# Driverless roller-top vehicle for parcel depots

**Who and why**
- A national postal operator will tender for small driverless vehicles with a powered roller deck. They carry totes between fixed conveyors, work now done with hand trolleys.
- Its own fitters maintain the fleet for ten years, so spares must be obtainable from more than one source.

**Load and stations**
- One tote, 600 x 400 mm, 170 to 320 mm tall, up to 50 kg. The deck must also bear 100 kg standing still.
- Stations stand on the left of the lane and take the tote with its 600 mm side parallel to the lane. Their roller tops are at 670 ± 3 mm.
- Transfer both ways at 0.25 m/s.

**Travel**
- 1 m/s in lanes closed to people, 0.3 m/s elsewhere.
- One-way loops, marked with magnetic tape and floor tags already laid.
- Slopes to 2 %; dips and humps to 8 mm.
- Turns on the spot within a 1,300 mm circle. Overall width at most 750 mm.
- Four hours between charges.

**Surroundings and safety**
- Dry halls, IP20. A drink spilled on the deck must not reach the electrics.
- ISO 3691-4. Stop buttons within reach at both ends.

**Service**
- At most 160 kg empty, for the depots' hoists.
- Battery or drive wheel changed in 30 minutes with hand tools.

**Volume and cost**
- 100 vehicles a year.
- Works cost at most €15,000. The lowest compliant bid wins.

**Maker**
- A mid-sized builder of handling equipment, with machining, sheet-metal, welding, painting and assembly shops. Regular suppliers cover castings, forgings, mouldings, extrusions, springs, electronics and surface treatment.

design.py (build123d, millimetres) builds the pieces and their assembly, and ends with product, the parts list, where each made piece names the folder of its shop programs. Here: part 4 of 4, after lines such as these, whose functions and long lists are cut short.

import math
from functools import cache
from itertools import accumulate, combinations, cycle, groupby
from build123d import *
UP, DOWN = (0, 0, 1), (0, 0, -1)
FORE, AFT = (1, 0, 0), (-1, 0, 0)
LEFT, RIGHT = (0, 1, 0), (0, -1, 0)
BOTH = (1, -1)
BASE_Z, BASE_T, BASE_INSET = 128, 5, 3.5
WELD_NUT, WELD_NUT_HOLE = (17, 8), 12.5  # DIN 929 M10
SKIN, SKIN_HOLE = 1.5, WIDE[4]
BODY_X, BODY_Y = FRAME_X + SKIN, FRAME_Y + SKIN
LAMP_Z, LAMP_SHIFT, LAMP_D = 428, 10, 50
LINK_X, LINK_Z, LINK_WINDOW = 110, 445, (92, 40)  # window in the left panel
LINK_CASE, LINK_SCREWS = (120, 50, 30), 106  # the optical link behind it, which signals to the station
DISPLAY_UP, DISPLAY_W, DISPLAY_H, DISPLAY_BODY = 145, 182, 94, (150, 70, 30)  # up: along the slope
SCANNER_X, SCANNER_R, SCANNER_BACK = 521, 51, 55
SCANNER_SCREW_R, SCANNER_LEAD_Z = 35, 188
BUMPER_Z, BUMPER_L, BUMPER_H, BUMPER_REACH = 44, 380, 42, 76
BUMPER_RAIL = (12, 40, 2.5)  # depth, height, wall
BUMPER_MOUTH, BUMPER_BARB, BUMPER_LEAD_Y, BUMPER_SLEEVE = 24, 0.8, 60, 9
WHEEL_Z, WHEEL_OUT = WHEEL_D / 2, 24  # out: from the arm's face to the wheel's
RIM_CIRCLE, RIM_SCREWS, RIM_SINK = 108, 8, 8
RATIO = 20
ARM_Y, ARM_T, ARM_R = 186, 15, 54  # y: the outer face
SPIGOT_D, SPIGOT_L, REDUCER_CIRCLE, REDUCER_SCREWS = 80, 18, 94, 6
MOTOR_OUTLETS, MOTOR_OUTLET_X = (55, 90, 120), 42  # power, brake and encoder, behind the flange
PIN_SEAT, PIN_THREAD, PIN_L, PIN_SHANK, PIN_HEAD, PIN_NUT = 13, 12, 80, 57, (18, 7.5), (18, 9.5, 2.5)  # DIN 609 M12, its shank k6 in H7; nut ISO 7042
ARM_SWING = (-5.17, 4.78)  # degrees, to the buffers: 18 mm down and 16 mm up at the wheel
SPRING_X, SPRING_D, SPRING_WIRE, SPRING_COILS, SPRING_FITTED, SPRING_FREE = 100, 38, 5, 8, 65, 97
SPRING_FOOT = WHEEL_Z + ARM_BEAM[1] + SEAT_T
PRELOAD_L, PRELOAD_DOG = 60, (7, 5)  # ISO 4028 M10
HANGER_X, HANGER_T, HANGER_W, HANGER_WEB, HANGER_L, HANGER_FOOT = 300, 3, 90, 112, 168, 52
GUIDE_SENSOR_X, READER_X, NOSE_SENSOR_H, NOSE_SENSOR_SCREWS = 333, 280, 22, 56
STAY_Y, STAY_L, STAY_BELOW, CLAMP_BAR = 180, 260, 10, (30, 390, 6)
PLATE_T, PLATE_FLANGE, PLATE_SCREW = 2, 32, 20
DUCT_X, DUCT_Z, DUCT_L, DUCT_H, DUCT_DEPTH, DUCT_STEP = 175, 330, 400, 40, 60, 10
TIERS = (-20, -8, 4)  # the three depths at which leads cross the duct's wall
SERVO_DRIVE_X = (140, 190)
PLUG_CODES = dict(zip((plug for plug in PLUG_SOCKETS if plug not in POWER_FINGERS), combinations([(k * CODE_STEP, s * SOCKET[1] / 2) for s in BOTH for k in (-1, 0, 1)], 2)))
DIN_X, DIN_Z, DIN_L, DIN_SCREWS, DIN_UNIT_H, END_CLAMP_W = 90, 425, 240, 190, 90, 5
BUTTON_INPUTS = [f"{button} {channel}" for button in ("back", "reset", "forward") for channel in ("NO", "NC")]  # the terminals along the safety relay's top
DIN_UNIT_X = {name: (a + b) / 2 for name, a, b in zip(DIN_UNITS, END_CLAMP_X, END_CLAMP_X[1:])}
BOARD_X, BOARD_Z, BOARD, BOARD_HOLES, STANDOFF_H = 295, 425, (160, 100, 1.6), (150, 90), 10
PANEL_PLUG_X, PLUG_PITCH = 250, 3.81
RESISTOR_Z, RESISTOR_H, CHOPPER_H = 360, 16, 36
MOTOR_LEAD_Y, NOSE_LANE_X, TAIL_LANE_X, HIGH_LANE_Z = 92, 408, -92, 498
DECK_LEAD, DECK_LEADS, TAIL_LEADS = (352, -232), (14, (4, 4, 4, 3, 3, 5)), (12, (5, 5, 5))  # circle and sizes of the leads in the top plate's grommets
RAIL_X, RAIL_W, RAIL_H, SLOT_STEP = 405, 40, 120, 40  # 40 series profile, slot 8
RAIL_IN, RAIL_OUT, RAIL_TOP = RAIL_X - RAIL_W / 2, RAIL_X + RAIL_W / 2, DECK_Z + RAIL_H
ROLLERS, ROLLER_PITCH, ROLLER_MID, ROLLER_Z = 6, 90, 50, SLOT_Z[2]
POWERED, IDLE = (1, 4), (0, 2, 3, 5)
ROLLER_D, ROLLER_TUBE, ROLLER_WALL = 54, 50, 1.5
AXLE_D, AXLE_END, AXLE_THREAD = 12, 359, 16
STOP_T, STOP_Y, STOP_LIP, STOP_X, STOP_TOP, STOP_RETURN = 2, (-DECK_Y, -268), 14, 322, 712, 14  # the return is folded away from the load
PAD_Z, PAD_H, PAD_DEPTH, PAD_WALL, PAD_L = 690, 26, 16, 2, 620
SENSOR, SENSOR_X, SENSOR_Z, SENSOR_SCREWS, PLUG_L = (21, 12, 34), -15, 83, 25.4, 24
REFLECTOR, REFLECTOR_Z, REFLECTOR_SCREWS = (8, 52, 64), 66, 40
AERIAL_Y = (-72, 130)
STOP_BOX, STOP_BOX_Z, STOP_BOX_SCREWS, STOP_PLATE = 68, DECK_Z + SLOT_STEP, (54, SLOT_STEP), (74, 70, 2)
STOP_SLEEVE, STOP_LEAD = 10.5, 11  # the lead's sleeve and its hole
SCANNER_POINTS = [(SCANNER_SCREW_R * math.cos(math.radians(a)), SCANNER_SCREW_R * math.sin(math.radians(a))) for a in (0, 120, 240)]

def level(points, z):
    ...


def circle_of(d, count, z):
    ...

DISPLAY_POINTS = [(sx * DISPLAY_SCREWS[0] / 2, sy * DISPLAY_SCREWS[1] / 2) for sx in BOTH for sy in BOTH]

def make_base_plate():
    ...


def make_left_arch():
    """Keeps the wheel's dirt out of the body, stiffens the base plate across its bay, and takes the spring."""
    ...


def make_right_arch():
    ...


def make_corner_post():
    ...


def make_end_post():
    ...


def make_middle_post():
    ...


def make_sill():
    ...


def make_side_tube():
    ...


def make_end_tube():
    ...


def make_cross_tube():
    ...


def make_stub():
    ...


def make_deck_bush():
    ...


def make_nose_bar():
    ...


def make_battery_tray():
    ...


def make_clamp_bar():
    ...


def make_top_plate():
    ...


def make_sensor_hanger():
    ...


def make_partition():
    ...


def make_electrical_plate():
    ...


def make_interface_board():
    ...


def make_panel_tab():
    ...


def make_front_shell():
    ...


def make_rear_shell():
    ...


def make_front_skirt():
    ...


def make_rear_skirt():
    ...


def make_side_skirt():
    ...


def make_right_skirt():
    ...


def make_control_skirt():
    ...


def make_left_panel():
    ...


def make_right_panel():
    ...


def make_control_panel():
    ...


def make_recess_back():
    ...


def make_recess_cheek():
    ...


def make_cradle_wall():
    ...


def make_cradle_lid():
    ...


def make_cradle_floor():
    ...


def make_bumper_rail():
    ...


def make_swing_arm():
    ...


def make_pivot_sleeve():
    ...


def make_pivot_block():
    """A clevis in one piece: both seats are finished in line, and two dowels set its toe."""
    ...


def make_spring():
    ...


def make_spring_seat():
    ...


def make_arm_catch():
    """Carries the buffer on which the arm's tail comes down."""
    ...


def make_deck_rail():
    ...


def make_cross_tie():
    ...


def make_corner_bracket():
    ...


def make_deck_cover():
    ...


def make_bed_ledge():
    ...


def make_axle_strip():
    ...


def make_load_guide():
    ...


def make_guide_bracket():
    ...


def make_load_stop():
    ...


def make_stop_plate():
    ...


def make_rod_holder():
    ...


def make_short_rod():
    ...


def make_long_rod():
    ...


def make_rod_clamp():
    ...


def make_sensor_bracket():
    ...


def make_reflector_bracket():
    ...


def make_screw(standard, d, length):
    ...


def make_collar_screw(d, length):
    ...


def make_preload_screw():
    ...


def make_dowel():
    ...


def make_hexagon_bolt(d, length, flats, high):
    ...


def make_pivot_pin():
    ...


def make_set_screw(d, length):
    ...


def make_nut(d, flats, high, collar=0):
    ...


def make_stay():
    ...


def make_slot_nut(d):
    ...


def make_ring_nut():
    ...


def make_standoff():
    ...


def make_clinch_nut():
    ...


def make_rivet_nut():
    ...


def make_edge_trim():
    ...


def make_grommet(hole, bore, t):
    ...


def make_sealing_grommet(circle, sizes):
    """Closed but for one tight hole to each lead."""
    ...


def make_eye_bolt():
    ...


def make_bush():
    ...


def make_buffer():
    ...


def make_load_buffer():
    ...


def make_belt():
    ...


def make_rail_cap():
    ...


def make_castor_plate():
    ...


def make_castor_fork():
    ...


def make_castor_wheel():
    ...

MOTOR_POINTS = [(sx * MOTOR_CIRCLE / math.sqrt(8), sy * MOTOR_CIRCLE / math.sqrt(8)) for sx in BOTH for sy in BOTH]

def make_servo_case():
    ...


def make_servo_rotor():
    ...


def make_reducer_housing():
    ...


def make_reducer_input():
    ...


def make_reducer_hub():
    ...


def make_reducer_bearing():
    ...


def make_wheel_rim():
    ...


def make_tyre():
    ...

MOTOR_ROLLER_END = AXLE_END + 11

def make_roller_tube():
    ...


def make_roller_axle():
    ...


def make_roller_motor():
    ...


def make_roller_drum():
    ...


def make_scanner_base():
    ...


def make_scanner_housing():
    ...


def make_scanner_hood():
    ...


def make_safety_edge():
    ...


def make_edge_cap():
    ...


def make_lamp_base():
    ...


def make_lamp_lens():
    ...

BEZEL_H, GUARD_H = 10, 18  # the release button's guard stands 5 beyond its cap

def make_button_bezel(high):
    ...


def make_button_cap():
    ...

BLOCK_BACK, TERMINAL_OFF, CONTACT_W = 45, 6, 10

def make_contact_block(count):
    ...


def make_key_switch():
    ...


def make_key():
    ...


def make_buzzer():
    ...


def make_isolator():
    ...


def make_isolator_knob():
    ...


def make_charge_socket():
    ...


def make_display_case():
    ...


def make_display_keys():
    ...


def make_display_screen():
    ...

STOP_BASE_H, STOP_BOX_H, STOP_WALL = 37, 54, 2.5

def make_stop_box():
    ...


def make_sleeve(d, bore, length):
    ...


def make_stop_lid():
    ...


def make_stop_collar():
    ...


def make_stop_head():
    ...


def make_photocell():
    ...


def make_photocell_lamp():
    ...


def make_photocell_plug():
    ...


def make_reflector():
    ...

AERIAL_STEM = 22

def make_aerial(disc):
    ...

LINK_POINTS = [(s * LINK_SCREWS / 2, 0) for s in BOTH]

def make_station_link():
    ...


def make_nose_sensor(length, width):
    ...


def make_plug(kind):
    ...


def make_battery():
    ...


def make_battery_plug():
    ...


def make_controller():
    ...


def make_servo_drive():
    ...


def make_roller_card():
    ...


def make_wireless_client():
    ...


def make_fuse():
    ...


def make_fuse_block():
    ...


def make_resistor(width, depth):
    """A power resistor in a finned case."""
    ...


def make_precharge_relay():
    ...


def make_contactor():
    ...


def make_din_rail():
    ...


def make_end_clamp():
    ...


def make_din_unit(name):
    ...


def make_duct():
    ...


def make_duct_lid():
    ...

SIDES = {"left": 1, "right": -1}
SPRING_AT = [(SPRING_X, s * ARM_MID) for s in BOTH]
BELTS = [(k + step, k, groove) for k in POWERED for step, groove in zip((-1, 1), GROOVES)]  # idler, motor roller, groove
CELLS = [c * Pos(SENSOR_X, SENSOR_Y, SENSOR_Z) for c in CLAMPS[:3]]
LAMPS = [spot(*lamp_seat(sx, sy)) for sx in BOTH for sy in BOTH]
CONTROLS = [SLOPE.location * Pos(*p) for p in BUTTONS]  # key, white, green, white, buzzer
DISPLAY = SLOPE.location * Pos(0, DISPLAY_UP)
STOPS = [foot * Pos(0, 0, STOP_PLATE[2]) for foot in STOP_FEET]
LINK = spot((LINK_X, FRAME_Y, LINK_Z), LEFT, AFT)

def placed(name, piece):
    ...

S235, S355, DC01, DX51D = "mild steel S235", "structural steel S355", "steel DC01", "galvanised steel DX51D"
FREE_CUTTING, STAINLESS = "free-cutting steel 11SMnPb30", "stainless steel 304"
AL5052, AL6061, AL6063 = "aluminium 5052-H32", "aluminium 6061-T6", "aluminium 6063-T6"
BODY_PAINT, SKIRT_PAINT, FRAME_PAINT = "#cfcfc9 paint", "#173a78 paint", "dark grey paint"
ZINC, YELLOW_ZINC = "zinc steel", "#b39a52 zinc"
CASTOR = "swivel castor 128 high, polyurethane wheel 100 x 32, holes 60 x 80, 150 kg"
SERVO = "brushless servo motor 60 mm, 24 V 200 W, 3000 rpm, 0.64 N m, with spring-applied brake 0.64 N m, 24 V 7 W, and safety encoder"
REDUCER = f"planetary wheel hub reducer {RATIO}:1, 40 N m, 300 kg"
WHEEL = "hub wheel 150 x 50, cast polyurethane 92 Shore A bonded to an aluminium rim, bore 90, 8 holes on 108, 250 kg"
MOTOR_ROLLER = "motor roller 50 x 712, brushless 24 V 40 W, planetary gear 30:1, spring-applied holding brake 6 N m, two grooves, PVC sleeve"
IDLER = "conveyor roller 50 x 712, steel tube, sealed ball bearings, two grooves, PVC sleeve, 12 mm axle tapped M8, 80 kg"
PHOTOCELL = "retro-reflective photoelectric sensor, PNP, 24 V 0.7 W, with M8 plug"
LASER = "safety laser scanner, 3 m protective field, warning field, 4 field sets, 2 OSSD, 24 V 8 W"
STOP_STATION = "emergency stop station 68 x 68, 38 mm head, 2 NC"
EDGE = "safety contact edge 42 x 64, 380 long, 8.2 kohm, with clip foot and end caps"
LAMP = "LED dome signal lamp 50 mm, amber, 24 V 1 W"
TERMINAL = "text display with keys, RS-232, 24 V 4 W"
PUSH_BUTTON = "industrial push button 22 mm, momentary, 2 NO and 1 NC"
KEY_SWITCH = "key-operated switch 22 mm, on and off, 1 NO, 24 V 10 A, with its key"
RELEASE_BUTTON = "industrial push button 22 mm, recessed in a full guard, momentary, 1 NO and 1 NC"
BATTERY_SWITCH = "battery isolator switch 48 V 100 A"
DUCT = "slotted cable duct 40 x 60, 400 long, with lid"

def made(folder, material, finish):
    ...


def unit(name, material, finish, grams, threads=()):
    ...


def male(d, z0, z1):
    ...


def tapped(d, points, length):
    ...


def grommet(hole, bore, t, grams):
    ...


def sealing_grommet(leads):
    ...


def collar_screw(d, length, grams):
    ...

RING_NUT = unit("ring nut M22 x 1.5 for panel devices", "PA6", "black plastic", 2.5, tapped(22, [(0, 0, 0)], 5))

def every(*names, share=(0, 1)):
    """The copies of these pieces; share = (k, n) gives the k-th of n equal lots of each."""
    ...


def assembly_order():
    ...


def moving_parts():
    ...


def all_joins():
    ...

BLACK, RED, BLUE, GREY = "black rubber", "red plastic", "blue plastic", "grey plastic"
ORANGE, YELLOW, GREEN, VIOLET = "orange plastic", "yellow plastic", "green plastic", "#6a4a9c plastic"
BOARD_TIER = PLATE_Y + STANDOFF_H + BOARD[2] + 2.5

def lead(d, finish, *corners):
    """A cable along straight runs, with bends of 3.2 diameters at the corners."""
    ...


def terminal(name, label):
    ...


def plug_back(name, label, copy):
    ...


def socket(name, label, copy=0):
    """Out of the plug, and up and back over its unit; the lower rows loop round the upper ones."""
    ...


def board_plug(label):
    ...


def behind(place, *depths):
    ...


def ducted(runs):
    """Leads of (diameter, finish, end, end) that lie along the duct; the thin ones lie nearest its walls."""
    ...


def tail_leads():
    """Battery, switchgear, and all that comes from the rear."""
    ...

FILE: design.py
def panel_leads():
    """From unit to unit on the electrical plate."""
    controller, relay = (lambda label: socket("Vehicle controller", label)), (lambda label: terminal("Safety relay", label))
    logic = {"safety relay": relay("24 V"), "controller": controller("24 V"), "evaluator": terminal("Edge evaluator", "24 V"), "brake relay": terminal("Brake relay", "24 V"),
             "board": board_plug("supply"), "client": socket("Wireless client", "24 V"), **{f"drive {k + 1}": socket("Servo drive", "24 V", k) for k in (0, 1)}}
    return ducted([
        (3, BLUE, terminal("Terminal block", "converter"), terminal("Converter", "minus")),
        *[(4, BLACK, terminal("Converter", label), end) for label, end in logic.items()],
        *[run for k in (0, 1) for run in (
            (6, BLACK, terminal("Terminal block", f"drive {k + 1}"), socket("Servo drive", "drive rail", k)),
            (4, YELLOW, relay(f"STO {k + 1}"), socket("Servo drive", "STO", k)),
            (4, GREEN, relay(f"encoder {k + 1}"), socket("Servo drive", "encoder out", k)),
            (4, BLACK, terminal("Terminal block", f"card {k + 1}"), socket("Roller card", "card rail", k)),
            (4, GREY, controller(f"roller card {k + 1}"), socket("Roller card", "controller", k)))],
        (4, YELLOW, relay("evaluator"), terminal("Edge evaluator", "contacts")),
        (4, YELLOW, relay("brake relay"), terminal("Brake relay", "coil")),
        (4, GREY, relay("controller"), controller("safety relay")),
        (4, VIOLET, controller("CAN drives"), socket("Servo drive", "CAN in", 0)),
        (4, VIOLET, socket("Servo drive", "CAN out", 0), socket("Servo drive", "CAN in", 1)),
        (4, VIOLET, controller("RS-485 board"), board_plug("bus")),
        (5, BLUE, controller("Ethernet"), socket("Wireless client", "Ethernet")),
    ])


def motor_leads():
    """Power, brake and encoder. Under the base plate each hangs in a free bow that follows the arm."""
    leads = []
    for k, (side, s) in enumerate(SIDES.items()):
        x, y = SERVO_DRIVE_X[k], MOTOR_LEAD_Y
        power, encoder = ([back, (back[0], y, back[2]), (back[0], y, BASE_Z - 4)] for back, row in (plug_back("Servo drive", label, k) for label in ("motor", "encoder")))
        brake = [(x, y + 8, BASE_Z - 4), (x, y + 8, DUCT_Z - 44), (x, TIERS[0], DUCT_Z - 44)]
        cables = [lead(7, ORANGE, *power), *ducted([(4, BLACK, terminal("Brake relay", f"{side} brake"), brake)]), lead(4, GREEN, *encoder)]
        for cable, outlet in zip(cables, MOTOR_OUTLETS):
            cable["through"].append([f"{side} arm", [MOTOR_OUTLET_X, s * (ARM_Y - SPIGOT_L - outlet), WHEEL_Z], list(AFT)])
        leads += cables
    return leads


def deck_leads():
    """Along the front rail, through the top grommet, and into the duct's front end."""
    drops = [(DECK_LEAD[0] + x, DECK_LEAD[1] + y) for x, y, _ in circle_of(DECK_LEADS[0], 6, 0)]
    dive = lambda k, z: [(*drops[k], z), (*drops[k], HIGH_LANE_Z)]
    onward = lambda k, y: [(NOSE_LANE_X - 12 + 4 * k, -120, HIGH_LANE_Z), (NOSE_LANE_X - 12 + 4 * k, y, HIGH_LANE_Z)]
    runs, lane, loop = [], RAIL_OUT - 4, RAIL_X - 11
    for k, cell in enumerate(CELLS):
        x, y, z = behind(cell, SENSOR[2] / 2 + PLUG_L)[0]
        level_z = RAIL_TOP + 17 - 5 * k
        along = [(lane, y - 40, level_z), (lane, drops[k][1], level_z)] if k else [(loop, drops[k][1], level_z)]
        corners = [(x, y, z), (x, y, z - 14), (loop, y, z - 14), (loop, y, level_z), *along, *dive(k, level_z), *onward(k, BOARD_TIER)]
        runs.append((4, BLACK, corners, board_plug(f"beam {k + 1}")))
    for k, y in enumerate(AERIAL_Y, 3):
        z = RAIL_TOP + 26 - 4 * k
        corners = [(RAIL_X, y - AERIAL_STEM / 2, z), (RAIL_X, y - 22, z), (lane + 5, y - 42, z), (lane + 5, drops[k][1], z), *dive(k, z), *onward(k - 3, TIERS[1])]
        runs.append((3, BLACK, corners, socket("Wireless client", f"aerial {k - 2}")))
    stop = [behind(STOPS[0], -14)[0], (drops[5][0], 0, STOP_BOX_Z), *dive(5, STOP_BOX_Z), *onward(3, TIERS[0])]
    return ducted([*runs, (5, BLACK, stop, terminal("Safety relay", "front stop"))])


def control_wires():
    """Over the electrical plate. Two from each fitting in the recess: the key's to terminal block and converter, the others to the board.
    Each button's two outer contacts have a two-core lead each, straight to the safety relay."""
    z, top = HIGH_LANE_Z - 6, DIN_Z + DIN_UNIT_H / 2
    ends = [(DIN_UNIT_X[name], TIERS[1], top) for name in ("Terminal block", "Converter")]
    ends += [(PANEL_PLUG_X + PLUG_PITCH * (k - 3.5), BOARD_TIER, BOARD_Z + BOARD[1] / 2 - 4) for k in range(8)]
    ends += [(DIN_UNIT_X["Safety relay"] + DUCT_STEP * (k - (len(BUTTON_INPUTS) - 1) / 2), TIERS[1], top) for k in range(len(BUTTON_INPUTS))]
    starts = [(3 if control is CONTROLS[0] else 2, finish, control * Pos(0, s * TERMINAL_OFF)) for control in CONTROLS for s, finish in zip(BOTH, (RED, GREY))]
    starts += [(3, YELLOW, button * Pos(-s * CONTACT_W, TERMINAL_OFF)) for button in CONTROLS[1:4] for s in BOTH]
    return [lead(d, finish, *behind(place, BLOCK_BACK - 2, BLOCK_BACK + 30), (x, -100, z), (x, y, z), (x, y, end)) for (d, finish, place), (x, y, end) in zip(starts, ends)]


def nose_leads():
    nose, controller = NOSE_LANE_X, lambda label: socket("Vehicle controller", label)
    sensor_z, cross_z = HANGER_FOOT - NOSE_SENSOR_H / 2, 90
    scanner = [[(x, s * 2.6, SCANNER_LEAD_Z) for x in (SCANNER_X - SCANNER_BACK, nose + 16)] for s in BOTH]
    bumper = [(x, BUMPER_LEAD_Y, BUMPER_Z) for x in (BODY_X + BUMPER_RAIL[0], nose + 8)] + [(nose + 8, y, cross_z) for y in (BUMPER_LEAD_Y, 0)]
    return ducted([
        *[(4, GREY, [*behind(lamp, 40, 62), (nose - 16, s * 110, LAMP_Z), (nose - 16, BOARD_TIER + s * 2, LAMP_Z)], board_plug(f"{side} lamps")) for lamp, (side, s) in zip(LAMPS, SIDES.items())],
        (5, GREY, [*behind(DISPLAY, DISPLAY_BODY[2], 70), (nose + 8, -90, 372), (nose + 8, TIERS[0], 372)], controller("RS-232 display")),
        (5, GREY, [*behind(LINK, LINK_CASE[2], 90), (nose - 20, 70, LINK_Z), (nose - 20, TIERS[1], LINK_Z)], controller("station link")),
        (5, BLACK, scanner[0], terminal("Safety relay", "scanner")), (5, BLACK, scanner[1], controller("scanner")),
        (4, BLACK, bumper, terminal("Edge evaluator", "edge")),
        (5, GREY, [(GUIDE_SENSOR_X + 15, TIERS[1], sensor_z), (nose, TIERS[1], sensor_z)], controller("CAN guide sensor")),
        (5, GREY, [(READER_X, 40, sensor_z), (READER_X, 62, sensor_z), (READER_X, 62, cross_z), (nose - 4, 62, cross_z), (nose - 4, TIERS[2], cross_z)], controller("RS-485 tag reader")),
        (3, YELLOW, [(GUIDE_SENSOR_X + 15, 10, sensor_z), (nose + 2, 10, sensor_z)], terminal("Safety relay", "lane marker")),
        (3, YELLOW, [(READER_X, -40, sensor_z), (READER_X, -62, sensor_z), (READER_X, -62, cross_z), (nose - 9, -62, cross_z), (nose - 9, -4, cross_z)], terminal("Safety relay", "lane tag")),
    ])


if __name__ == "__main__":
    assembly = Compound(children=[
        *placed("Base plate", make_base_plate()),  # Base plate
        *placed("Left arch", make_left_arch()),  # Left arch
        *placed("Right arch", make_right_arch()),  # Right arch
        *placed("Arch nut", make_nut(10, *WELD_NUT)),  # Arch nut
        *placed("Corner post", make_corner_post()),  # Corner post
        *placed("End post", make_end_post()),  # End post
        *placed("Middle post", make_middle_post()),  # Middle post
        *placed("Sill", make_sill()),  # Sill
        *placed("Side tube", make_side_tube()),  # Side tube
        *placed("End tube", make_end_tube()),  # End tube
        *placed("Cross tube", make_cross_tube()),  # Cross tube
        *placed("Stub", make_stub()),  # Stub
        *placed("Deck bush", make_deck_bush()),  # Deck bush
        *placed("Nose bar", make_nose_bar()),  # Nose bar
        *placed("Battery tray", make_battery_tray()),  # Battery tray
        *placed("Weld nut", make_nut(8, 14, 6.5)),  # Weld nut
        *placed("Rivet nut", make_rivet_nut()),  # Rivet nut
        *placed("Base grommet", make_grommet(40, 32, BASE_T)),  # Base grommet
        *placed("Castor plate", make_castor_plate()),  # Castor plate
        *placed("Castor fork", make_castor_fork()),  # Castor fork
        *placed("Castor wheel", make_castor_wheel()),  # Castor wheel
        *placed("Castor screw", make_screw("ISO4762", 8, 20)),  # Castor screw
        *placed("Castor nut", make_nut(8, 13, 6.8, 2.4)),  # Castor nut
        *placed("Buffer", make_buffer()),  # Buffer
        *placed("Arm catch", make_arm_catch()),  # Arm catch
        *placed("Catch screw", make_screw("ISO4762", 6, 10)),  # Catch screw
        *placed("Sensor hanger", make_sensor_hanger()),  # Sensor hanger
        *placed("Guide sensor", make_nose_sensor(30, 160)),  # Guide sensor
        *placed("Tag reader", make_nose_sensor(56, 80)),  # Tag reader
        *placed("Nose sensor screw", make_screw("ISO4762", 4, 10)),  # Nose sensor screw
        *placed("Hanger screw", make_screw("ISO4762", 5, 8)),  # Hanger screw
        *placed("Swing arm", make_swing_arm()),  # Swing arm
        *placed("Pivot sleeve", make_pivot_sleeve()),  # Pivot sleeve
        *placed("Pivot pin", make_pivot_pin()),  # Pivot pin
        *placed("Pivot nut", make_nut(PIN_THREAD, *PIN_NUT)),  # Pivot nut
        *placed("Pivot block", make_pivot_block()),  # Pivot block
        *placed("Pivot bush", make_bush()),  # Pivot bush
        *placed("Block dowel", make_dowel()),  # Block dowel
        *placed("Block screw", make_screw("ISO4762", 6, 20)),  # Block screw
        *placed("Reducer housing", make_reducer_housing()),  # Reducer housing
        *placed("Reducer input", make_reducer_input()),  # Reducer input
        *placed("Reducer hub", make_reducer_hub()),  # Reducer hub
        *placed("Reducer bearing", make_reducer_bearing()),  # Reducer bearing
        *placed("Reducer screw", make_screw("ISO4762", 5, 25)),  # Reducer screw
        *placed("Servo case", make_servo_case()),  # Servo case
        *placed("Servo rotor", make_servo_rotor()),  # Servo rotor
        *placed("Servo screw", make_screw("ISO4762", 5, 16)),  # Servo screw
        *placed("Wheel rim", make_wheel_rim()),  # Wheel rim
        *placed("Tyre", make_tyre()),  # Tyre
        *placed("Rim screw", make_screw("ISO4762", 5, 50)),  # Rim screw
        *placed("Spring seat", make_spring_seat()),  # Spring seat
        *placed("Lower seat screw", make_screw("ISO4762", 6, 25)),  # Lower seat screw
        *placed("Spring", make_spring()),  # Spring
        *placed("Preload screw", make_preload_screw()),  # Preload screw
        *placed("Preload nut", make_nut(10, 16, 5)),  # Preload nut
        *placed("Battery", make_battery()),  # Battery
        *placed("Battery plug", make_battery_plug()),  # Battery plug
        *placed("Battery stay", make_stay()),  # Battery stay
        *placed("Stay foot nut", make_nut(8, 13, 6.8)),  # Stay foot nut
        *placed("Clamp bar", make_clamp_bar()),  # Clamp bar
        *placed("Stay nut", make_nut(8, 13, 6.8, 2.4)),  # Stay nut
        *placed("Partition", make_partition()),  # Partition
        *placed("Partition grommet", make_grommet(40, 32, PLATE_T)),  # Partition grommet
        *placed("Fuse", make_fuse()),  # Fuse
        *placed("Fuse block", make_fuse_block()),  # Fuse block
        *placed("Contactor", make_contactor()),  # Contactor
        *placed("Brake chopper", make_resistor(84, CHOPPER_H)),  # Brake chopper
        *placed("Precharge resistor", make_resistor(30, RESISTOR_H)),  # Precharge resistor
        *placed("Precharge relay", make_precharge_relay()),  # Precharge relay
        *placed("Switchgear screw", make_screw("ISO7380", 4, 8)),  # Switchgear screw
        *placed("Partition nut", make_clinch_nut()),  # Partition nut
        *placed("Electrical plate", make_electrical_plate()),  # Electrical plate
        *placed("Plate nut", make_clinch_nut()),  # Plate nut
        *placed("Edge trim", make_edge_trim()),  # Edge trim
        *placed("Plate screw", make_screw("ISO4762", 5, 8)),  # Plate screw
        *placed("Flange screw", make_screw("ISO7380", 4, 8)),  # Flange screw
        *placed("Vehicle controller", make_controller()),  # Vehicle controller
        *placed("Servo drive", make_servo_drive()),  # Servo drive
        *placed("Roller card", make_roller_card()),  # Roller card
        *placed("Wireless client", make_wireless_client()),  # Wireless client
        *placed("Power plug", make_plug("Power plug")),  # Power plug
        *placed("Motor plug", make_plug("Motor plug")),  # Motor plug
        *placed("Card power plug", make_plug("Card power plug")),  # Card power plug
        *placed("Roller plug", make_plug("Roller plug")),  # Roller plug
        *placed("Logic plug", make_plug("Logic plug")),  # Logic plug
        *placed("STO plug", make_plug("STO plug")),  # STO plug
        *placed("Encoder plug", make_plug("Encoder plug")),  # Encoder plug
        *placed("Monitor plug", make_plug("Monitor plug")),  # Monitor plug
        *placed("CAN plug", make_plug("CAN plug")),  # CAN plug
        *placed("Bus plug", make_plug("Bus plug")),  # Bus plug
        *placed("Ethernet plug", make_plug("Ethernet plug")),  # Ethernet plug
        *placed("Aerial plug", make_plug("Aerial plug")),  # Aerial plug
        *placed("Display plug", make_plug("Display plug")),  # Display plug
        *placed("Relay plug", make_plug("Relay plug")),  # Relay plug
        *placed("Scanner plug", make_plug("Scanner plug")),  # Scanner plug
        *placed("Link plug", make_plug("Link plug")),  # Link plug
        *placed("Signal plug", make_plug("Signal plug")),  # Signal plug
        *placed("Cable duct", make_duct()),  # Cable duct
        *placed("Duct lid", make_duct_lid()),  # Duct lid
        *placed("Mounting rail", make_din_rail()),  # Mounting rail
        *placed("Unit screw", make_screw("ISO7380", 4, 8)),  # Unit screw
        *placed("Terminal block", make_din_unit("Terminal block")),  # Terminal block
        *placed("Converter", make_din_unit("Converter")),  # Converter
        *placed("Safety relay", make_din_unit("Safety relay")),  # Safety relay
        *placed("Edge evaluator", make_din_unit("Edge evaluator")),  # Edge evaluator
        *placed("Brake relay", make_din_unit("Brake relay")),  # Brake relay
        *placed("End clamp", make_end_clamp()),  # End clamp
        *placed("Standoff", make_standoff()),  # Standoff
        *placed("Interface board", make_interface_board()),  # Interface board
        *placed("Board screw", make_screw("ISO4762", 3, 6)),  # Board screw
        *placed("Top plate", make_top_plate()),  # Top plate
        *placed("Top grommet", make_sealing_grommet(*DECK_LEADS)),  # Top grommet
        *placed("Tail grommet", make_sealing_grommet(*TAIL_LEADS)),  # Tail grommet
        *placed("Front rail", make_deck_rail()),  # Front rail
        *placed("Rear rail", make_deck_rail()),  # Rear rail
        *placed("Rail cap", make_rail_cap()),  # Rail cap
        *placed("Slot nut", make_slot_nut(6)),  # Slot nut
        *placed("Small slot nut", make_slot_nut(4)),  # Small slot nut
        *placed("Cross tie", make_cross_tie()),  # Cross tie
        *placed("Corner bracket", make_corner_bracket()),  # Corner bracket
        *placed("Bracket foot screw", make_screw("ISO4762", 6, 16)),  # Bracket foot screw
        *placed("Bracket rail screw", make_screw("ISO4762", 6, 14)),  # Bracket rail screw
        *placed("Deck cover", make_deck_cover()),  # Deck cover
        *placed("Cover screw", make_screw("ISO7380", 5, 12)),  # Cover screw
        *placed("Tie bolt", make_collar_screw(8, 50)),  # Tie bolt
        *placed("Lifting eye", make_eye_bolt()),  # Lifting eye
        *placed("Bed ledge", make_bed_ledge()),  # Bed ledge
        *placed("Ledge screw", make_screw("ISO4762", 6, 30)),  # Ledge screw
        *placed("Axle strip", make_axle_strip()),  # Axle strip
        *placed("Strip screw", make_collar_screw(6, 16)),  # Strip screw
        *placed("Roller tube", make_roller_tube()),  # Roller tube
        *placed("Roller axle", make_roller_axle()),  # Roller axle
        *placed("Axle screw", make_hexagon_bolt(8, 16, 13, 5.3)),  # Axle screw
        *placed("Roller motor", make_roller_motor()),  # Roller motor
        *placed("Roller drum", make_roller_drum()),  # Roller drum
        *placed("Shaft nut", make_nut(12, 18, 6)),  # Shaft nut
        *placed("Belt", make_belt()),  # Belt
        *placed("Load guide", make_load_guide()),  # Load guide
        *placed("Guide bracket", make_guide_bracket()),  # Guide bracket
        *placed("Guide screw", make_screw("ISO7380", 4, 12)),  # Guide screw
        *placed("Guide nut", make_nut(4, 7, 3.2, 1.8)),  # Guide nut
        *placed("Guide foot screw", make_screw("ISO4762", 6, 14)),  # Guide foot screw
        *placed("Load stop", make_load_stop()),  # Load stop
        *placed("Load buffer", make_load_buffer()),  # Load buffer
        *placed("Load stop screw", make_screw("ISO4762", 6, 12)),  # Load stop screw
        *placed("Rod holder", make_rod_holder()),  # Rod holder
        *placed("Holder screw", make_screw("ISO4762", 6, 16)),  # Holder screw
        *placed("Set screw", make_set_screw(5, 12)),  # Set screw
        *placed("Short rod", make_short_rod()),  # Short rod
        *placed("Long rod", make_long_rod()),  # Long rod
        *placed("Rod clamp", make_rod_clamp()),  # Rod clamp
        *placed("Pinch screw", make_screw("ISO4762", 4, 30)),  # Pinch screw
        *placed("Sensor bracket", make_sensor_bracket()),  # Sensor bracket
        *placed("Photocell", make_photocell()),  # Photocell
        *placed("Photocell lamp", make_photocell_lamp()),  # Photocell lamp
        *placed("Photocell plug", make_photocell_plug()),  # Photocell plug
        *placed("Photocell screw", make_screw("ISO7380", 3, 16)),  # Photocell screw
        *placed("Reflector bracket", make_reflector_bracket()),  # Reflector bracket
        *placed("Reflector", make_reflector()),  # Reflector
        *placed("Reflector screw", make_screw("ISO7380", 3, 10)),  # Reflector screw
        *placed("Disc aerial", make_aerial(64)),  # Disc aerial
        *placed("Cone aerial", make_aerial(46)),  # Cone aerial
        *placed("Stop plate", make_stop_plate()),  # Stop plate
        *placed("Stop box", make_stop_box()),  # Stop box
        *placed("Stop lid", make_stop_lid()),  # Stop lid
        *placed("Stop collar", make_stop_collar()),  # Stop collar
        *placed("Stop button", make_stop_head()),  # Stop button
        *placed("Lead sleeve", make_sleeve(STOP_SLEEVE, 7, RAIL_W + STOP_PLATE[2] + STOP_WALL)),  # Lead sleeve
        *placed("Stop box screw", make_screw("ISO4762", 4, 14)),  # Stop box screw
        *placed("Front skirt", make_front_skirt()),  # Front skirt
        *placed("Rear skirt", make_rear_skirt()),  # Rear skirt
        *placed("Side skirt", make_side_skirt()),  # Side skirt
        *placed("Right skirt", make_right_skirt()),  # Right skirt
        *placed("Control skirt", make_control_skirt()),  # Control skirt
        *placed("Skirt strap", make_panel_tab()),  # Skirt strap
        *placed("Skirt screw", make_collar_screw(4, 12)),  # Skirt screw
        *placed("Bumper rail", make_bumper_rail()),  # Bumper rail
        *placed("Bumper screw", make_collar_screw(4, 16)),  # Bumper screw
        *placed("Bumper sleeve", make_sleeve(BUMPER_SLEEVE, 6, 6)),  # Bumper sleeve
        *placed("Safety edge", make_safety_edge()),  # Safety edge
        *placed("Edge cap", make_edge_cap()),  # Edge cap
        *placed("Front shell", make_front_shell()),  # Front shell
        *placed("Rear shell", make_rear_shell()),  # Rear shell
        *placed("Left panel", make_left_panel()),  # Left panel
        *placed("Right panel", make_right_panel()),  # Right panel
        *placed("Control panel", make_control_panel()),  # Control panel
        *placed("Panel tab", make_panel_tab()),  # Panel tab
        *placed("Panel screw", make_collar_screw(4, 12)),  # Panel screw
        *placed("Station link", make_station_link()),  # Station link
        *placed("Link screw", make_screw("ISO7380", 3, 8)),  # Link screw
        *placed("Lamp base", make_lamp_base()),  # Lamp base
        *placed("Lamp lens", make_lamp_lens()),  # Lamp lens
        *placed("Lamp nut", make_ring_nut()),  # Lamp nut
        *placed("Isolator", make_isolator()),  # Isolator
        *placed("Isolator nut", make_ring_nut()),  # Isolator nut
        *placed("Isolator knob", make_isolator_knob()),  # Isolator knob
        *placed("Charge socket", make_charge_socket()),  # Charge socket
        *placed("Socket nut", make_ring_nut()),  # Socket nut
        *placed("Release bezel", make_button_bezel(GUARD_H)),  # Release bezel
        *placed("Release button", make_button_cap()),  # Release button
        *placed("Release contacts", make_contact_block(2)),  # Release contacts
        *placed("Release nut", make_ring_nut()),  # Release nut
        *placed("Cradle wall", make_cradle_wall()),  # Cradle wall
        *placed("Cradle floor", make_cradle_floor()),  # Cradle floor
        *placed("Cradle lid", make_cradle_lid()),  # Cradle lid
        *placed("Scanner grommet", make_grommet(20, 12, SKIN)),  # Scanner grommet
        *placed("Cradle screw", make_collar_screw(5, 10)),  # Cradle screw
        *placed("Scanner base", make_scanner_base()),  # Scanner base
        *placed("Scanner housing", make_scanner_housing()),  # Scanner housing
        *placed("Scanner hood", make_scanner_hood()),  # Scanner hood
        *placed("Scanner screw", make_screw("ISO4762", 5, 12)),  # Scanner screw
        *placed("Recess back", make_recess_back()),  # Recess back
        *placed("Recess cheek", make_recess_cheek()),  # Recess cheek
        *placed("Display case", make_display_case()),  # Display case
        *placed("Display keys", make_display_keys()),  # Display keys
        *placed("Display screen", make_display_screen()),  # Display screen
        *placed("Display screw", make_screw("ISO4762", 3, 8)),  # Display screw
        *placed("Key switch", make_key_switch()),  # Key switch
        *placed("Key", make_key()),  # Key
        *placed("Key contacts", make_contact_block(1)),  # Key contacts
        *placed("Buzzer", make_buzzer()),  # Buzzer
        *placed("Button bezel", make_button_bezel(BEZEL_H)),  # Button bezel
        *placed("White button", make_button_cap()),  # White button
        *placed("Green button", make_button_cap()),  # Green button
        *placed("Button contacts", make_contact_block(3)),  # Button contacts
        *placed("Control nut", make_ring_nut()),  # Control nut
    ])

    bodies, joints = moving_parts()
    product = {
        "name": "Roller-top AGV",
        "yearly": 100,
        "pieces": {
            "Base plate": made("base_plate", S235, FRAME_PAINT),
            "Left arch": made("left_arch", S235, FRAME_PAINT),
            "Right arch": made("right_arch", S235, FRAME_PAINT),
            "Arch nut": unit("hexagon weld nut DIN 929 M10, bare steel", "mild steel", FRAME_PAINT, 10, tapped(10, [(0, 0, 0)], WELD_NUT[1])),
            "Corner post": made("corner_post", S235, FRAME_PAINT),
            "End post": made("end_post", S235, FRAME_PAINT),
            "Middle post": made("middle_post", S235, FRAME_PAINT),
            "Sill": made("sill", S235, FRAME_PAINT),
            "Side tube": made("side_tube", S235, FRAME_PAINT),
            "End tube": made("end_tube", S235, FRAME_PAINT),
            "Cross tube": made("cross_tube", S235, FRAME_PAINT),
            "Stub": made("stub", S235, FRAME_PAINT),
            "Deck bush": made("deck_bush", S235, FRAME_PAINT),
            "Nose bar": made("nose_bar", S235, FRAME_PAINT),
            "Battery tray": made("battery_tray", S235, FRAME_PAINT),
            "Weld nut": unit("hexagon weld nut DIN 929 M8, bare steel", "mild steel", FRAME_PAINT, 5, tapped(8, [(0, 0, 0)], 6.5)),
            "Rivet nut": unit("blind rivet nut M4, flat head, sheet 0.5-3, steel", "zinc steel", ZINC, 1.38, tapped(4, [(0, 0, -5.5)], -4.5)),
            "Base grommet": grommet(40, 32, BASE_T, 12),
            "Castor plate": unit(CASTOR, "zinc steel", "zinc steel", 295),
            "Castor fork": unit(CASTOR, "zinc steel", "zinc steel", 304),
            "Castor wheel": unit(CASTOR, "polyurethane", "grey plastic", 198),
            "Castor screw": {"bought": "ISO4762 M8x20"},
            "Castor nut": {"bought": "ISO7040 M8"},
            "Buffer": unit("rubber foot with stud 20 x 10, M6 x 10", "rubber", "black rubber", 7, male(6, 0, -10)),
            "Arm catch": made("arm_catch", S235, ZINC),
            "Catch screw": {"bought": "ISO4762 M6x10"},
            "Sensor hanger": made("sensor_hanger", AL5052, "aluminium"),
            "Guide sensor": unit("magnetic guide sensor, 16 points, CAN, with marker output, 24 V 2 W", "aluminium", "black paint", 220, tapped(4, [(0, s * NOSE_SENSOR_SCREWS / 2, 0) for s in BOTH], -9)),
            "Tag reader": unit("RFID tag reader, RS-485, with tag-match output, 24 V 2 W", "PBT", "blue plastic", 140, tapped(4, [(0, s * NOSE_SENSOR_SCREWS / 2, 0) for s in BOTH], -9)),
            "Nose sensor screw": {"bought": "ISO4762 M4x10"},
            "Hanger screw": {"bought": "ISO4762 M5x8"},
            "Swing arm": made("swing_arm", S355, ZINC),
            "Pivot sleeve": made("pivot_sleeve", "steel C45", "steel"),
            "Pivot pin": unit(f"hexagon fit bolt DIN 609, M12 x {PIN_L}, shank 13 k6, class 8.8", "steel", "blackened steel", 95, male(PIN_THREAD, -PIN_SHANK, -PIN_L)),
            "Pivot nut": unit("all-metal prevailing torque nut ISO 7042 M12, class 8", "steel", ZINC, 16, tapped(PIN_THREAD, [(0, 0, 0)], sum(PIN_NUT[1:]))),
            "Pivot block": made("pivot_block", AL6061, "aluminium"),
            "Pivot bush": unit("flanged sintered bush 20 x 26 x 15, flange 32 x 3", "sintered bronze", "bronze", 27),
            "Block dowel": {"bought": "ISO2338 8x16"},
            "Block screw": {"bought": "ISO4762 M6x20"},
            "Reducer housing": unit(REDUCER, "steel", "blackened steel", 1350, tapped(5, circle_of(REDUCER_CIRCLE, REDUCER_SCREWS, 0), 12) + tapped(5, level(MOTOR_POINTS, -SPIGOT_L), 12)),
            "Reducer input": unit(REDUCER, "steel", "steel", 140),
            "Reducer hub": unit(REDUCER, "steel", "blackened steel", 1300, tapped(5, circle_of(RIM_CIRCLE, RIM_SCREWS, WHEEL_OUT), -10)),
            "Reducer bearing": unit(REDUCER, "bearing steel", "steel", 105),
            "Reducer screw": {"bought": "ISO4762 M5x25"},
            "Servo case": unit(SERVO, "aluminium", "black paint", 1100),
            "Servo rotor": unit(SERVO, "steel", "steel", 400),
            "Servo screw": {"bought": "ISO4762 M5x16"},
            "Wheel rim": unit(WHEEL, "aluminium", "aluminium", 1000),
            "Tyre": unit(WHEEL, "polyurethane", "orange plastic", 205),
            "Rim screw": {"bought": "ISO4762 M5x50"},
            "Spring seat": made("spring_seat", AL6061, "aluminium"),
            "Lower seat screw": {"bought": "ISO4762 M6x25"},
            "Spring": made("spring", "spring steel", "blackened steel"),
            "Preload screw": unit(f"set screw with dog point, ISO 4028, M10 x {PRELOAD_L}", "steel", "blackened steel", 29, male(10, 0, PRELOAD_L - PRELOAD_DOG[1])),
            "Preload nut": {"bought": "ISO4035 M10"},
            "Battery": unit("LiFePO4 battery 25.6 V 40 Ah, 60 A, 120 A peak, with protection board, thermistor, shrouded socket, and state of charge on CAN", "ABS", "#2b3a4a plastic", 9800),
            "Battery plug": unit("battery plug, 2 poles, keyed, 50 A", "PC", "red plastic", 35),
            "Battery stay": {"bought": f"ROD M8x{STAY_L}"},
            "Stay foot nut": {"bought": "ISO4032 M8"},
            "Clamp bar": made("clamp_bar", S235, ZINC),
            "Stay nut": {"bought": "ISO7040 M8"},
            "Partition": made("partition", DX51D, ZINC),
            "Partition grommet": grommet(40, 32, PLATE_T, 8),
            "Fuse": unit("bolt-down fuse 40 A 32 V in its holder", "PBT", "black plastic", 70),
            "Fuse block": unit("fuse block, 2 ways, covered, with blade fuses of 7.5 and 20 A", "PBT", "black plastic", 60),
            "Contactor": unit("DC contactor 50 A, coil 24 V 4 W, with mirror contact", "PBT", "black plastic", 190),
            "Brake chopper": unit("shunt regulator with its resistor, 31 V, 30 A peak, 50 W", "aluminium", "black paint", 200),
            "Precharge resistor": unit("wire-wound resistor in a finned case, 10 ohm 50 W", "aluminium", "aluminium", 35),
            "Precharge relay": unit("force-guided relay, 1 NO 6 A at 30 V DC and 1 NC, coil 24 V 0.5 W with suppressor, in a case with ears", "PBT", "yellow plastic", 45),
            "Switchgear screw": {"bought": "ISO7380 M4x8"},
            "Partition nut": {"bought": "CLINCH M4"},
            "Electrical plate": made("electrical_plate", DX51D, ZINC),
            "Plate nut": {"bought": "CLINCH M4"},

            "Edge trim": unit("edge trim with steel clip insert, for 2 mm sheet", "PVC", "black plastic", 14),
            "Plate screw": {"bought": "ISO4762 M5x8"},
            "Flange screw": {"bought": "ISO7380 M4x8"},
            "Vehicle controller": unit("AGV controller, 3 CAN, 2 RS-485, RS-232, Ethernet, 24 inputs and 24 outputs at 24 V, 2 analogue outputs, 24 V 10 W", "aluminium", "dark grey paint", 650),
            "Servo drive": unit("servo drive 24 V, 15 A, 35 A peak, CANopen, with separate logic supply 3 W, two-channel STO and encoder output", "aluminium", "black paint", 380),
            "Roller card": unit("motor roller drive card 24 V, 4 A, with brake output", "PC", "grey plastic", 110),
            "Wireless client": unit("wireless LAN client, 2 aerials, 24 V 5 W", "aluminium", "dark grey paint", 300),
            "Power plug": unit("polarised latching supply plug, 2 poles, 35 A", "PA6", "red plastic", 12),
            "Motor plug": unit("polarised latching motor plug, 3 poles, 35 A", "PA6", "orange plastic", 14),
            "Card power plug": unit("polarised latching supply plug, 2 poles, 8 A", "PA6", "black plastic", 9),
            "Roller plug": unit("polarised latching motor roller plug, 10 poles in two rows, 8 A", "PA6", "black plastic", 10),
            **{name: unit(f"latching signal plug with coding ribs, code {k}", "PA6", "grey plastic", 5) for k, name in enumerate(PLUG_CODES, 1)},
            "Cable duct": unit(DUCT, "PVC", "grey plastic", 120),
            "Duct lid": unit(DUCT, "PVC", "grey plastic", 45),
            "Mounting rail": unit(f"DIN rail TS 35 x 7.5, {DIN_L} long", "zinc steel", "zinc steel", 82),
            "Unit screw": {"bought": "ISO7380 M4x8"},
            "Terminal block": unit("distribution terminals, 57 A, with branch fuses of 20 and 5 A, rail-mounted", "PA6", "grey plastic", 170),
            "Converter": unit("DC/DC converter, 18 to 36 V in, 24 V 4.2 A 100 W out, rail-mounted", "PC", "#3a5f8f plastic", 300),
            "Safety relay": unit("programmable safety relay, 28 inputs with test pulses, 12 outputs with delay, speed monitor for 2 encoders, 24 V 5 W, rail-mounted", "PC", "yellow plastic", 380),
            "Edge evaluator": unit("safety edge evaluator for 8.2 kohm, 2 force-guided contacts, 24 V 1 W, rail-mounted", "PC", "yellow plastic", 110),
            "Brake relay": unit("brake relay, 2 force-guided relays in series, 6 A, with suppressors, 24 V 1.5 W, rail-mounted", "PC", "yellow plastic", 130),
            "End clamp": unit("snap-on end clamp for terminals, 5 wide", "PA6", "grey plastic", 6),
            "Standoff": {"bought": "STANDOFF M3x12"},
            "Interface board": made("interface_board", "FR4", "green"),
            "Board screw": {"bought": "ISO4762 M3x6"},
            "Top plate": made("top_plate", AL5052, BODY_PAINT),
            "Top grommet": sealing_grommet(DECK_LEADS),
            "Tail grommet": sealing_grommet(TAIL_LEADS),
            "Front rail": made("deck_rail", AL6063, "aluminium"),
            "Rear rail": made("deck_rail", AL6063, "aluminium"),
            "Rail cap": unit("end cap for profile 40 x 120, slot 8", "PA6", "#55585a plastic", 18),
            "Slot nut": unit("T-slot nut for profile, slot 8, M6, steel", "mild steel", "zinc steel", 14, tapped(6, [(0, 0, 1.2)], -7.6)),
            "Small slot nut": unit("T-slot nut for profile, slot 8, M4, steel", "mild steel", "zinc steel", 15, tapped(4, [(0, 0, 1.2)], -7.6)),
            "Cross tie": made("cross_tie", AL6061, "aluminium"),
            "Corner bracket": made("corner_bracket", S235, ZINC),
            "Bracket foot screw": {"bought": "ISO4762 M6x16", "finish": ZINC},
            "Bracket rail screw": {"bought": "ISO4762 M6x14", "finish": ZINC},
            "Deck cover": made("deck_cover", AL5052, "#b5ab98 paint"),
            "Cover screw": {"bought": "ISO7380 M5x12", "finish": ZINC},
            "Tie bolt": collar_screw(8, 50, 21),
            "Lifting eye": unit("eye bolt DIN580 M10, 230 kg, steel C15E, zinc-plated", "forged steel C15E", "zinc steel", 93, male(10, 0, -17)),
            "Bed ledge": made("bed_ledge", AL6061, "aluminium"),
            "Ledge screw": {"bought": "ISO4762 M6x30"},
            "Axle strip": made("axle_strip", S235, ZINC),
            "Strip screw": collar_screw(6, 16, 4.8),
            "Roller tube": unit(IDLER, "steel", "#4a4a4d plastic", 1600),
            "Roller axle": unit(IDLER, "steel", "steel", 630, [t for s in BOTH for t in tapped(8, [(0, 0, s * AXLE_END)], -s * AXLE_THREAD)]),
            "Axle screw": {"bought": "ISO4017 M8x16"},
            "Roller motor": unit(MOTOR_ROLLER, "steel", "steel", 1450, male(12, AXLE_END, MOTOR_ROLLER_END) + male(12, -AXLE_END, -MOTOR_ROLLER_END)),
            "Roller drum": unit(MOTOR_ROLLER, "steel", "#7d7a73 plastic", 1600),
            "Shaft nut": {"bought": "ISO4035 M12"},
            "Belt": unit("round drive belt 5 mm, endless, 300 long", "TPU", "blue plastic", 7),
            "Load guide": made("load_guide", STAINLESS, "stainless steel"),
            "Guide bracket": made("guide_bracket", S235, "blackened steel"),
            "Guide screw": {"bought": "ISO7380 M4x12"},
            "Guide nut": {"bought": "ISO10511 M4"},
            "Guide foot screw": {"bought": "ISO4762 M6x14"},
            "Load stop": made("load_stop", STAINLESS, "#74777a stainless steel"),
            "Load buffer": unit(f"self-adhesive hollow D buffer profile {PAD_H} x {PAD_DEPTH}, 60 Shore A, {PAD_L} long", "rubber EPDM", "#4a4a4d rubber", 92),
            "Load stop screw": {"bought": "ISO4762 M6x12", "finish": ZINC},
            "Rod holder": made("rod_holder", FREE_CUTTING, YELLOW_ZINC),
            "Holder screw": {"bought": "ISO4762 M6x16", "finish": ZINC},
            "Set screw": {"bought": "ISO4026 M5x12", "finish": "blackened steel"},
            "Short rod": made("short_rod", S355, YELLOW_ZINC),
            "Long rod": made("long_rod", S355, YELLOW_ZINC),
            "Rod clamp": made("rod_clamp", S235, YELLOW_ZINC),
            "Pinch screw": {"bought": "ISO4762 M4x30", "finish": ZINC},
            "Sensor bracket": made("sensor_bracket", S235, YELLOW_ZINC),
            "Photocell": unit(PHOTOCELL, "ABS", "#2468a8 plastic", 14),
            "Photocell lamp": unit(PHOTOCELL, "PC", "#35e05a plastic", 0.2),
            "Photocell plug": unit(PHOTOCELL, "TPU", "#d4551f plastic", 6),
            "Photocell screw": {"bought": "ISO7380 M3x16", "finish": ZINC},
            "Reflector bracket": made("reflector_bracket", S235, YELLOW_ZINC),
            "Reflector": unit("prism reflector 52 x 64", "acrylic", "#504c50 plastic", 26, tapped(3, [(0, s * REFLECTOR_SCREWS / 2, 0) for s in BOTH], 6.8)),
            "Reflector screw": {"bought": "ISO7380 M3x10", "finish": ZINC},
            "Disc aerial": unit("stub aerial 2.4 GHz with ground disc, M6 stud", "ABS", "black plastic", 80, male(6, 0, -10)),
            "Cone aerial": unit("stub aerial 5 GHz, M6 stud", "ABS", "black plastic", 65, male(6, 0, -10)),
            "Stop plate": made("stop_plate", AL5052, "aluminium"),
            "Stop box": unit(STOP_STATION, "ABS", "black plastic", 71),
            "Stop lid": unit(STOP_STATION, "ABS", "#e6b800 plastic", 35),
            "Stop collar": unit(STOP_STATION, "PA6", "black plastic", 40),
            "Stop button": unit(STOP_STATION, "PA6", "#d23c3c plastic", 14),
            "Lead sleeve": unit("insulating bush with collar, 10.5 x 7 x 45", "PA6", "black plastic", 3),
            "Stop box screw": {"bought": "ISO4762 M4x14"},
            "Front skirt": made("front_skirt", DC01, SKIRT_PAINT),
            "Rear skirt": made("rear_skirt", DC01, SKIRT_PAINT),
            "Side skirt": made("side_skirt", DC01, SKIRT_PAINT),
            "Right skirt": made("right_skirt", DC01, SKIRT_PAINT),
            "Control skirt": made("control_skirt", DC01, SKIRT_PAINT),
            "Skirt strap": made("panel_tab", DC01, SKIRT_PAINT),
            "Skirt screw": collar_screw(4, 12, 1.6),
            "Bumper rail": made("bumper_rail", AL6063, "aluminium"),
            "Bumper screw": collar_screw(4, 16, 1.9),
            "Bumper sleeve": unit("insulating bush with collar, 9 x 6 x 6", "PA6", "black plastic", 0.4),
            "Safety edge": unit(EDGE, "rubber EPDM", "black rubber", 480),
            "Edge cap": unit(EDGE, "rubber EPDM", "black rubber", 38),
            "Front shell": made("front_shell", DC01, BODY_PAINT),
            "Rear shell": made("rear_shell", DC01, BODY_PAINT),
            "Left panel": made("left_panel", DC01, BODY_PAINT),
            "Right panel": made("right_panel", DC01, BODY_PAINT),
            "Control panel": made("control_panel", DC01, BODY_PAINT),
            "Panel tab": made("panel_tab", DC01, BODY_PAINT),
            "Panel screw": collar_screw(4, 12, 1.6),
            "Station link": unit("infrared data link, 8 bits, 24 V 1.5 W, with plug", "ABS", "#3a3633 plastic", 110, tapped(3, level(LINK_POINTS, 0), -8)),
            "Link screw": {"bought": "ISO7380 M3x8", "finish": ZINC},
            "Lamp base": unit(LAMP, "PC", "#b01c1c plastic", 40, male(22, 0, -14)),
            "Lamp lens": unit(LAMP, "PC", "#ffc21a plastic", 15),
            "Lamp nut": RING_NUT,
            "Isolator": unit(BATTERY_SWITCH, "PBT", "black plastic", 150, male(22, -SKIN, 12 - SKIN)),
            "Isolator nut": RING_NUT,
            "Isolator knob": unit(BATTERY_SWITCH, "PA6", "red plastic", 12),
            "Charge socket": unit("charge socket, 2 recessed female contacts and a pilot, keyed, 30 V 20 A, M22", "PA6", "black plastic", 35, male(22, 0, -14)),
            "Socket nut": RING_NUT,
            "Release bezel": unit(RELEASE_BUTTON, "zinc alloy", "chrome", 42, male(22, 0, -14)),
            "Release button": unit(RELEASE_BUTTON, "PC", "black plastic", 3),
            "Release contacts": unit(RELEASE_BUTTON, "PA6", "grey plastic", 28),
            "Release nut": RING_NUT,
            "Cradle wall": made("cradle_wall", S235, BODY_PAINT),
            "Cradle floor": made("cradle_floor", S235, BODY_PAINT),
            "Cradle lid": made("cradle_lid", S235, BODY_PAINT),
            "Scanner grommet": grommet(20, 12, SKIN, 2),
            "Cradle screw": collar_screw(5, 10, 2.5),
            "Scanner base": unit(LASER, "aluminium", "black paint", 200, tapped(5, level(SCANNER_POINTS, 0), 9)),
            "Scanner housing": unit(LASER, "aluminium", "#e2be0c paint", 820),
            "Scanner hood": unit(LASER, "PC", "black plastic", 180),
            "Scanner screw": {"bought": "ISO4762 M5x12"},
            "Recess back": made("recess_back", DC01, BODY_PAINT),
            "Recess cheek": made("recess_cheek", DC01, BODY_PAINT),
            "Display case": unit(TERMINAL, "ABS", "#26272b plastic", 330, tapped(3, level(DISPLAY_POINTS, 0), 8)),
            "Display keys": unit(TERMINAL, "PET", "#666b7c plastic", 12),
            "Display screen": unit(TERMINAL, "glass", "#93a070 plastic", 40),
            "Display screw": {"bought": "ISO4762 M3x8"},
            "Key switch": unit(KEY_SWITCH, "PA6", "black plastic", 14, male(22, 0, -14)),
            "Key": unit(KEY_SWITCH, "zinc alloy", "chrome", 20),
            "Key contacts": unit(KEY_SWITCH, "PA6", "grey plastic", 20),
            "Buzzer": unit("panel buzzer 22 mm, 24 V 0.5 W", "PA6", "black plastic", 22, male(22, 0, -14)),
            "Button bezel": unit(PUSH_BUTTON, "zinc alloy", "chrome", 30, male(22, 0, -14)),
            "White button": unit(PUSH_BUTTON, "PC", "white plastic", 3),
            "Green button": unit(PUSH_BUTTON, "PC", "#12805c plastic", 3),
            "Button contacts": unit(PUSH_BUTTON, "PA6", "grey plastic", 36),
            "Control nut": RING_NUT,
        },
        "bodies": bodies,
        "joins": all_joins(),
        "joints": joints,
        "stops": [{"joint": f"{side} arm", "at": swing, "between": [f"Swing arm-{k}", f"Buffer-{k + j}"]} for k, side in enumerate(SIDES, 1) for j, swing in zip((2, 0), ARM_SWING)],
        "springs": [{"copy": f"Spring-{k + 1}", "from": [f"{side} arm", [*SPRING_AT[k], SPRING_FOOT]], "to": ["frame", [*SPRING_AT[k], SPRING_FOOT + SPRING_FITTED]]}
                    for k, side in enumerate(SIDES)],
        "couples": [
            *[{"follows": f"{side} rotor", "drive": f"{side} wheel", "ratio": -RATIO, "between": [f"Reducer input-{k}", f"Reducer hub-{k}"], "unit": True}
              for k, side in enumerate(SIDES, 1)],
            *[{"follows": f"roller {idler + 1}", "drive": f"roller {motor + 1}",
               "between": [f"Roller tube-{IDLE.index(idler) + 1}", f"Roller drum-{POWERED.index(motor) + 1}"], "belt": f"Belt-{k}"}
              for k, (idler, motor, groove) in enumerate(BELTS, 1)],
        ],
        "drives": [
            # 0.64 N m (1.9 peak) x 20 x 0.9; 764 degrees a second is 1 m/s
            *[{"joint": f"{side} wheel", "by": [f"Servo case-{k}", f"Servo rotor-{k}"], "rated": 11.5, "peak": 34, "speed": 764, "brake": True} for k, side in enumerate(SIDES, 1)],
            # 40 W at 100 rpm x 0.8; 530 degrees a second is 0.25 m/s. Without power, a brake of 6 N m locks each; a tote always lies on one of them.
            *[{"joint": f"roller {motor + 1}", "by": [f"Roller motor-{k}", f"Roller drum-{k}"], "rated": 3, "peak": 6, "speed": 530, "brake": True} for k, motor in enumerate(POWERED, 1)],
        ],
        "rolls": {"along": list(FORE), "wheels": [[f"{side} wheel", f"Tyre-{k}"] for k, side in enumerate(SIDES, 1)] + [[f"castor {k}", f"Castor wheel-{k}"] for k in range(1, 5)]},
        # The load stands on the rollers, and they on the axle strips
        "tools": [{"on": "Axle strip-1", "at": [0, ROLLER_MID, ROLLER_Z + ROLLER_D / 2], "payload_kg": 50}],
        "carries": [{"on": every("Roller tube", "Roller drum"), "newtons": 500}],
        # Battery rail: 25.6 V, 40 Ah, from the battery's plug through the 40 A fuse and the isolator, on 6 mm2 leads. The battery reports its charge on CAN.
        #   Behind the isolator, the fuse block feeds the charge socket (20 A) and the key (7.5 A).
        # Drive rail: 25.6 V, 25 A rated and 70 A for a second, through two contactors in series to the terminal block.
        #   The first closes with the precharge relay, which puts the 10 ohm resistor across the second and charges the drives with 2.6 A at most. After 0.3 s the second
        #   closes and the relay opens: any one welded contact leaves the rail dead after a stop. The chopper takes what the battery can't.
        #   Each travel motor: its servo drive (15 A, 35 A peak) on a two-core 2.5 mm2 lead, orange lead. Its encoder: green lead. Its brake: the brake relay, black lead.
        #   Each motor roller and its brake: its roller card (4 A), one lead with phases, Hall sensors and brake, through the tail grommet.
        # Logic rail: 24 V, 4.2 A from the converter, whose feed the key switches; with the key off, the contactors are open and the brakes closed. It draws 72 W at most:
        #   controller, safety relay, edge evaluator, brake relay, the drives' logic and encoders, scanner, the other sensors, display, wireless client and interface board.
        #   Controller: guide sensor, servo drives and battery on CAN; tag reader and board on RS-485; display on RS-232; wireless client, which has the aerials, on Ethernet;
        #   station link, roller cards, safety relay and the scanner's warning field on its inputs and outputs.
        # Safety relay. Inputs: two channels each from both stop buttons, the scanner and the edge evaluator, which reads the bumper's 8.2 kohm loop; both encoders;
        #   an NO and an NC contact each from both white buttons (back, forward), the green one (reset) and the release button, which must change together, and be let go
        #   between uses; the guide sensor's marker output and the tag reader's match output; the charger's pilot, which forbids travel;
        #   the mirror contacts of contactors, precharge relay and brake relay.
        #   Outputs: STO of both drives, the brake relay, the coils of both contactors and the precharge relay, and the scanner's field set, which it chooses by speed and curve.
        #   Warning field: the controller slows to 0.3 m/s. Protective field, 1 m long at full speed, which is enough at a friction of 0.3 in a dip:
        #   the drives ramp down at 1.2 m/s2, and at rest or after 1 s, STO and the brakes follow.
        #   Stop button or bumper: STO and brakes at once, and contactors and precharge relay drop, which closes the rollers' brakes too.
        #   Only the green button resets, and not for 2 s after such a stop, since the encoders can't see a skid.
        #   Speed: the scanner looks over what is lower than 109, and the bumper's 54 mm cover 0.3 m/s (18 mm to react and 25 to brake, laden). So 0.3 m/s is the limit
        #   at stations and wherever people may be. 1 m/s is allowed only in lanes that are closed to people, for 2 m after each lane mark, which is a magnet and a tag
        #   that both sensors must report together. The monitor trips 10 % over the limit. It allows backing up only at 0.1 m/s, while the back button is held.
        #   Release button: the brakes have no other feed than the brake relay. The safety relay closes that for the button only at rest, with the key on, STO active and
        #   no stop button pressed, for 60 s at most, and drops it over 0.3 m/s; pressed in travel, the button starts a protective stop.
        #   With a flat battery, the charger feeds the logic through the charge socket.
        # Ties on adhesive mounts hold the leads every 150 mm and beside each plug. Ties and the sensors' plugs aren't drawn, and leads that cross overlap
        "cables": tail_leads() + panel_leads() + motor_leads() + deck_leads() + control_wires() + nose_leads(),
        "order": assembly_order(),
        "show": [
            {"move": {"roll": 400}, "seconds": 1.5},
            {"light": True, "seconds": 0.5},
            {"move": {"roller 2": 720, "roller 5": 720}, "seconds": 1.5, "steady": True},
            {"move": {"roll": 800}, "seconds": 1.5},
            {"move": {"roller 2": 0, "roller 5": 0}, "seconds": 1.5, "steady": True},
        ],
        # It works indoors: the top plate sheds spills, but the body's seams and underside aren't sealed.
        # A load that arrives at full speed pushes the stop with 450 N, spread along its buffer.
        "spec": {"grams": 125000, "volts": 25.6, "watts": 550, "ip": 20,
                 "loads": [*[{"on": copy, "newtons": 335, "way": list(DOWN)} for copy in every("Roller tube")[:3]],
                           {"on": "Load stop-1", "newtons": 450, "way": list(RIGHT), "at": [0, STOP_Y[1], PAD_Z]}]},
    }
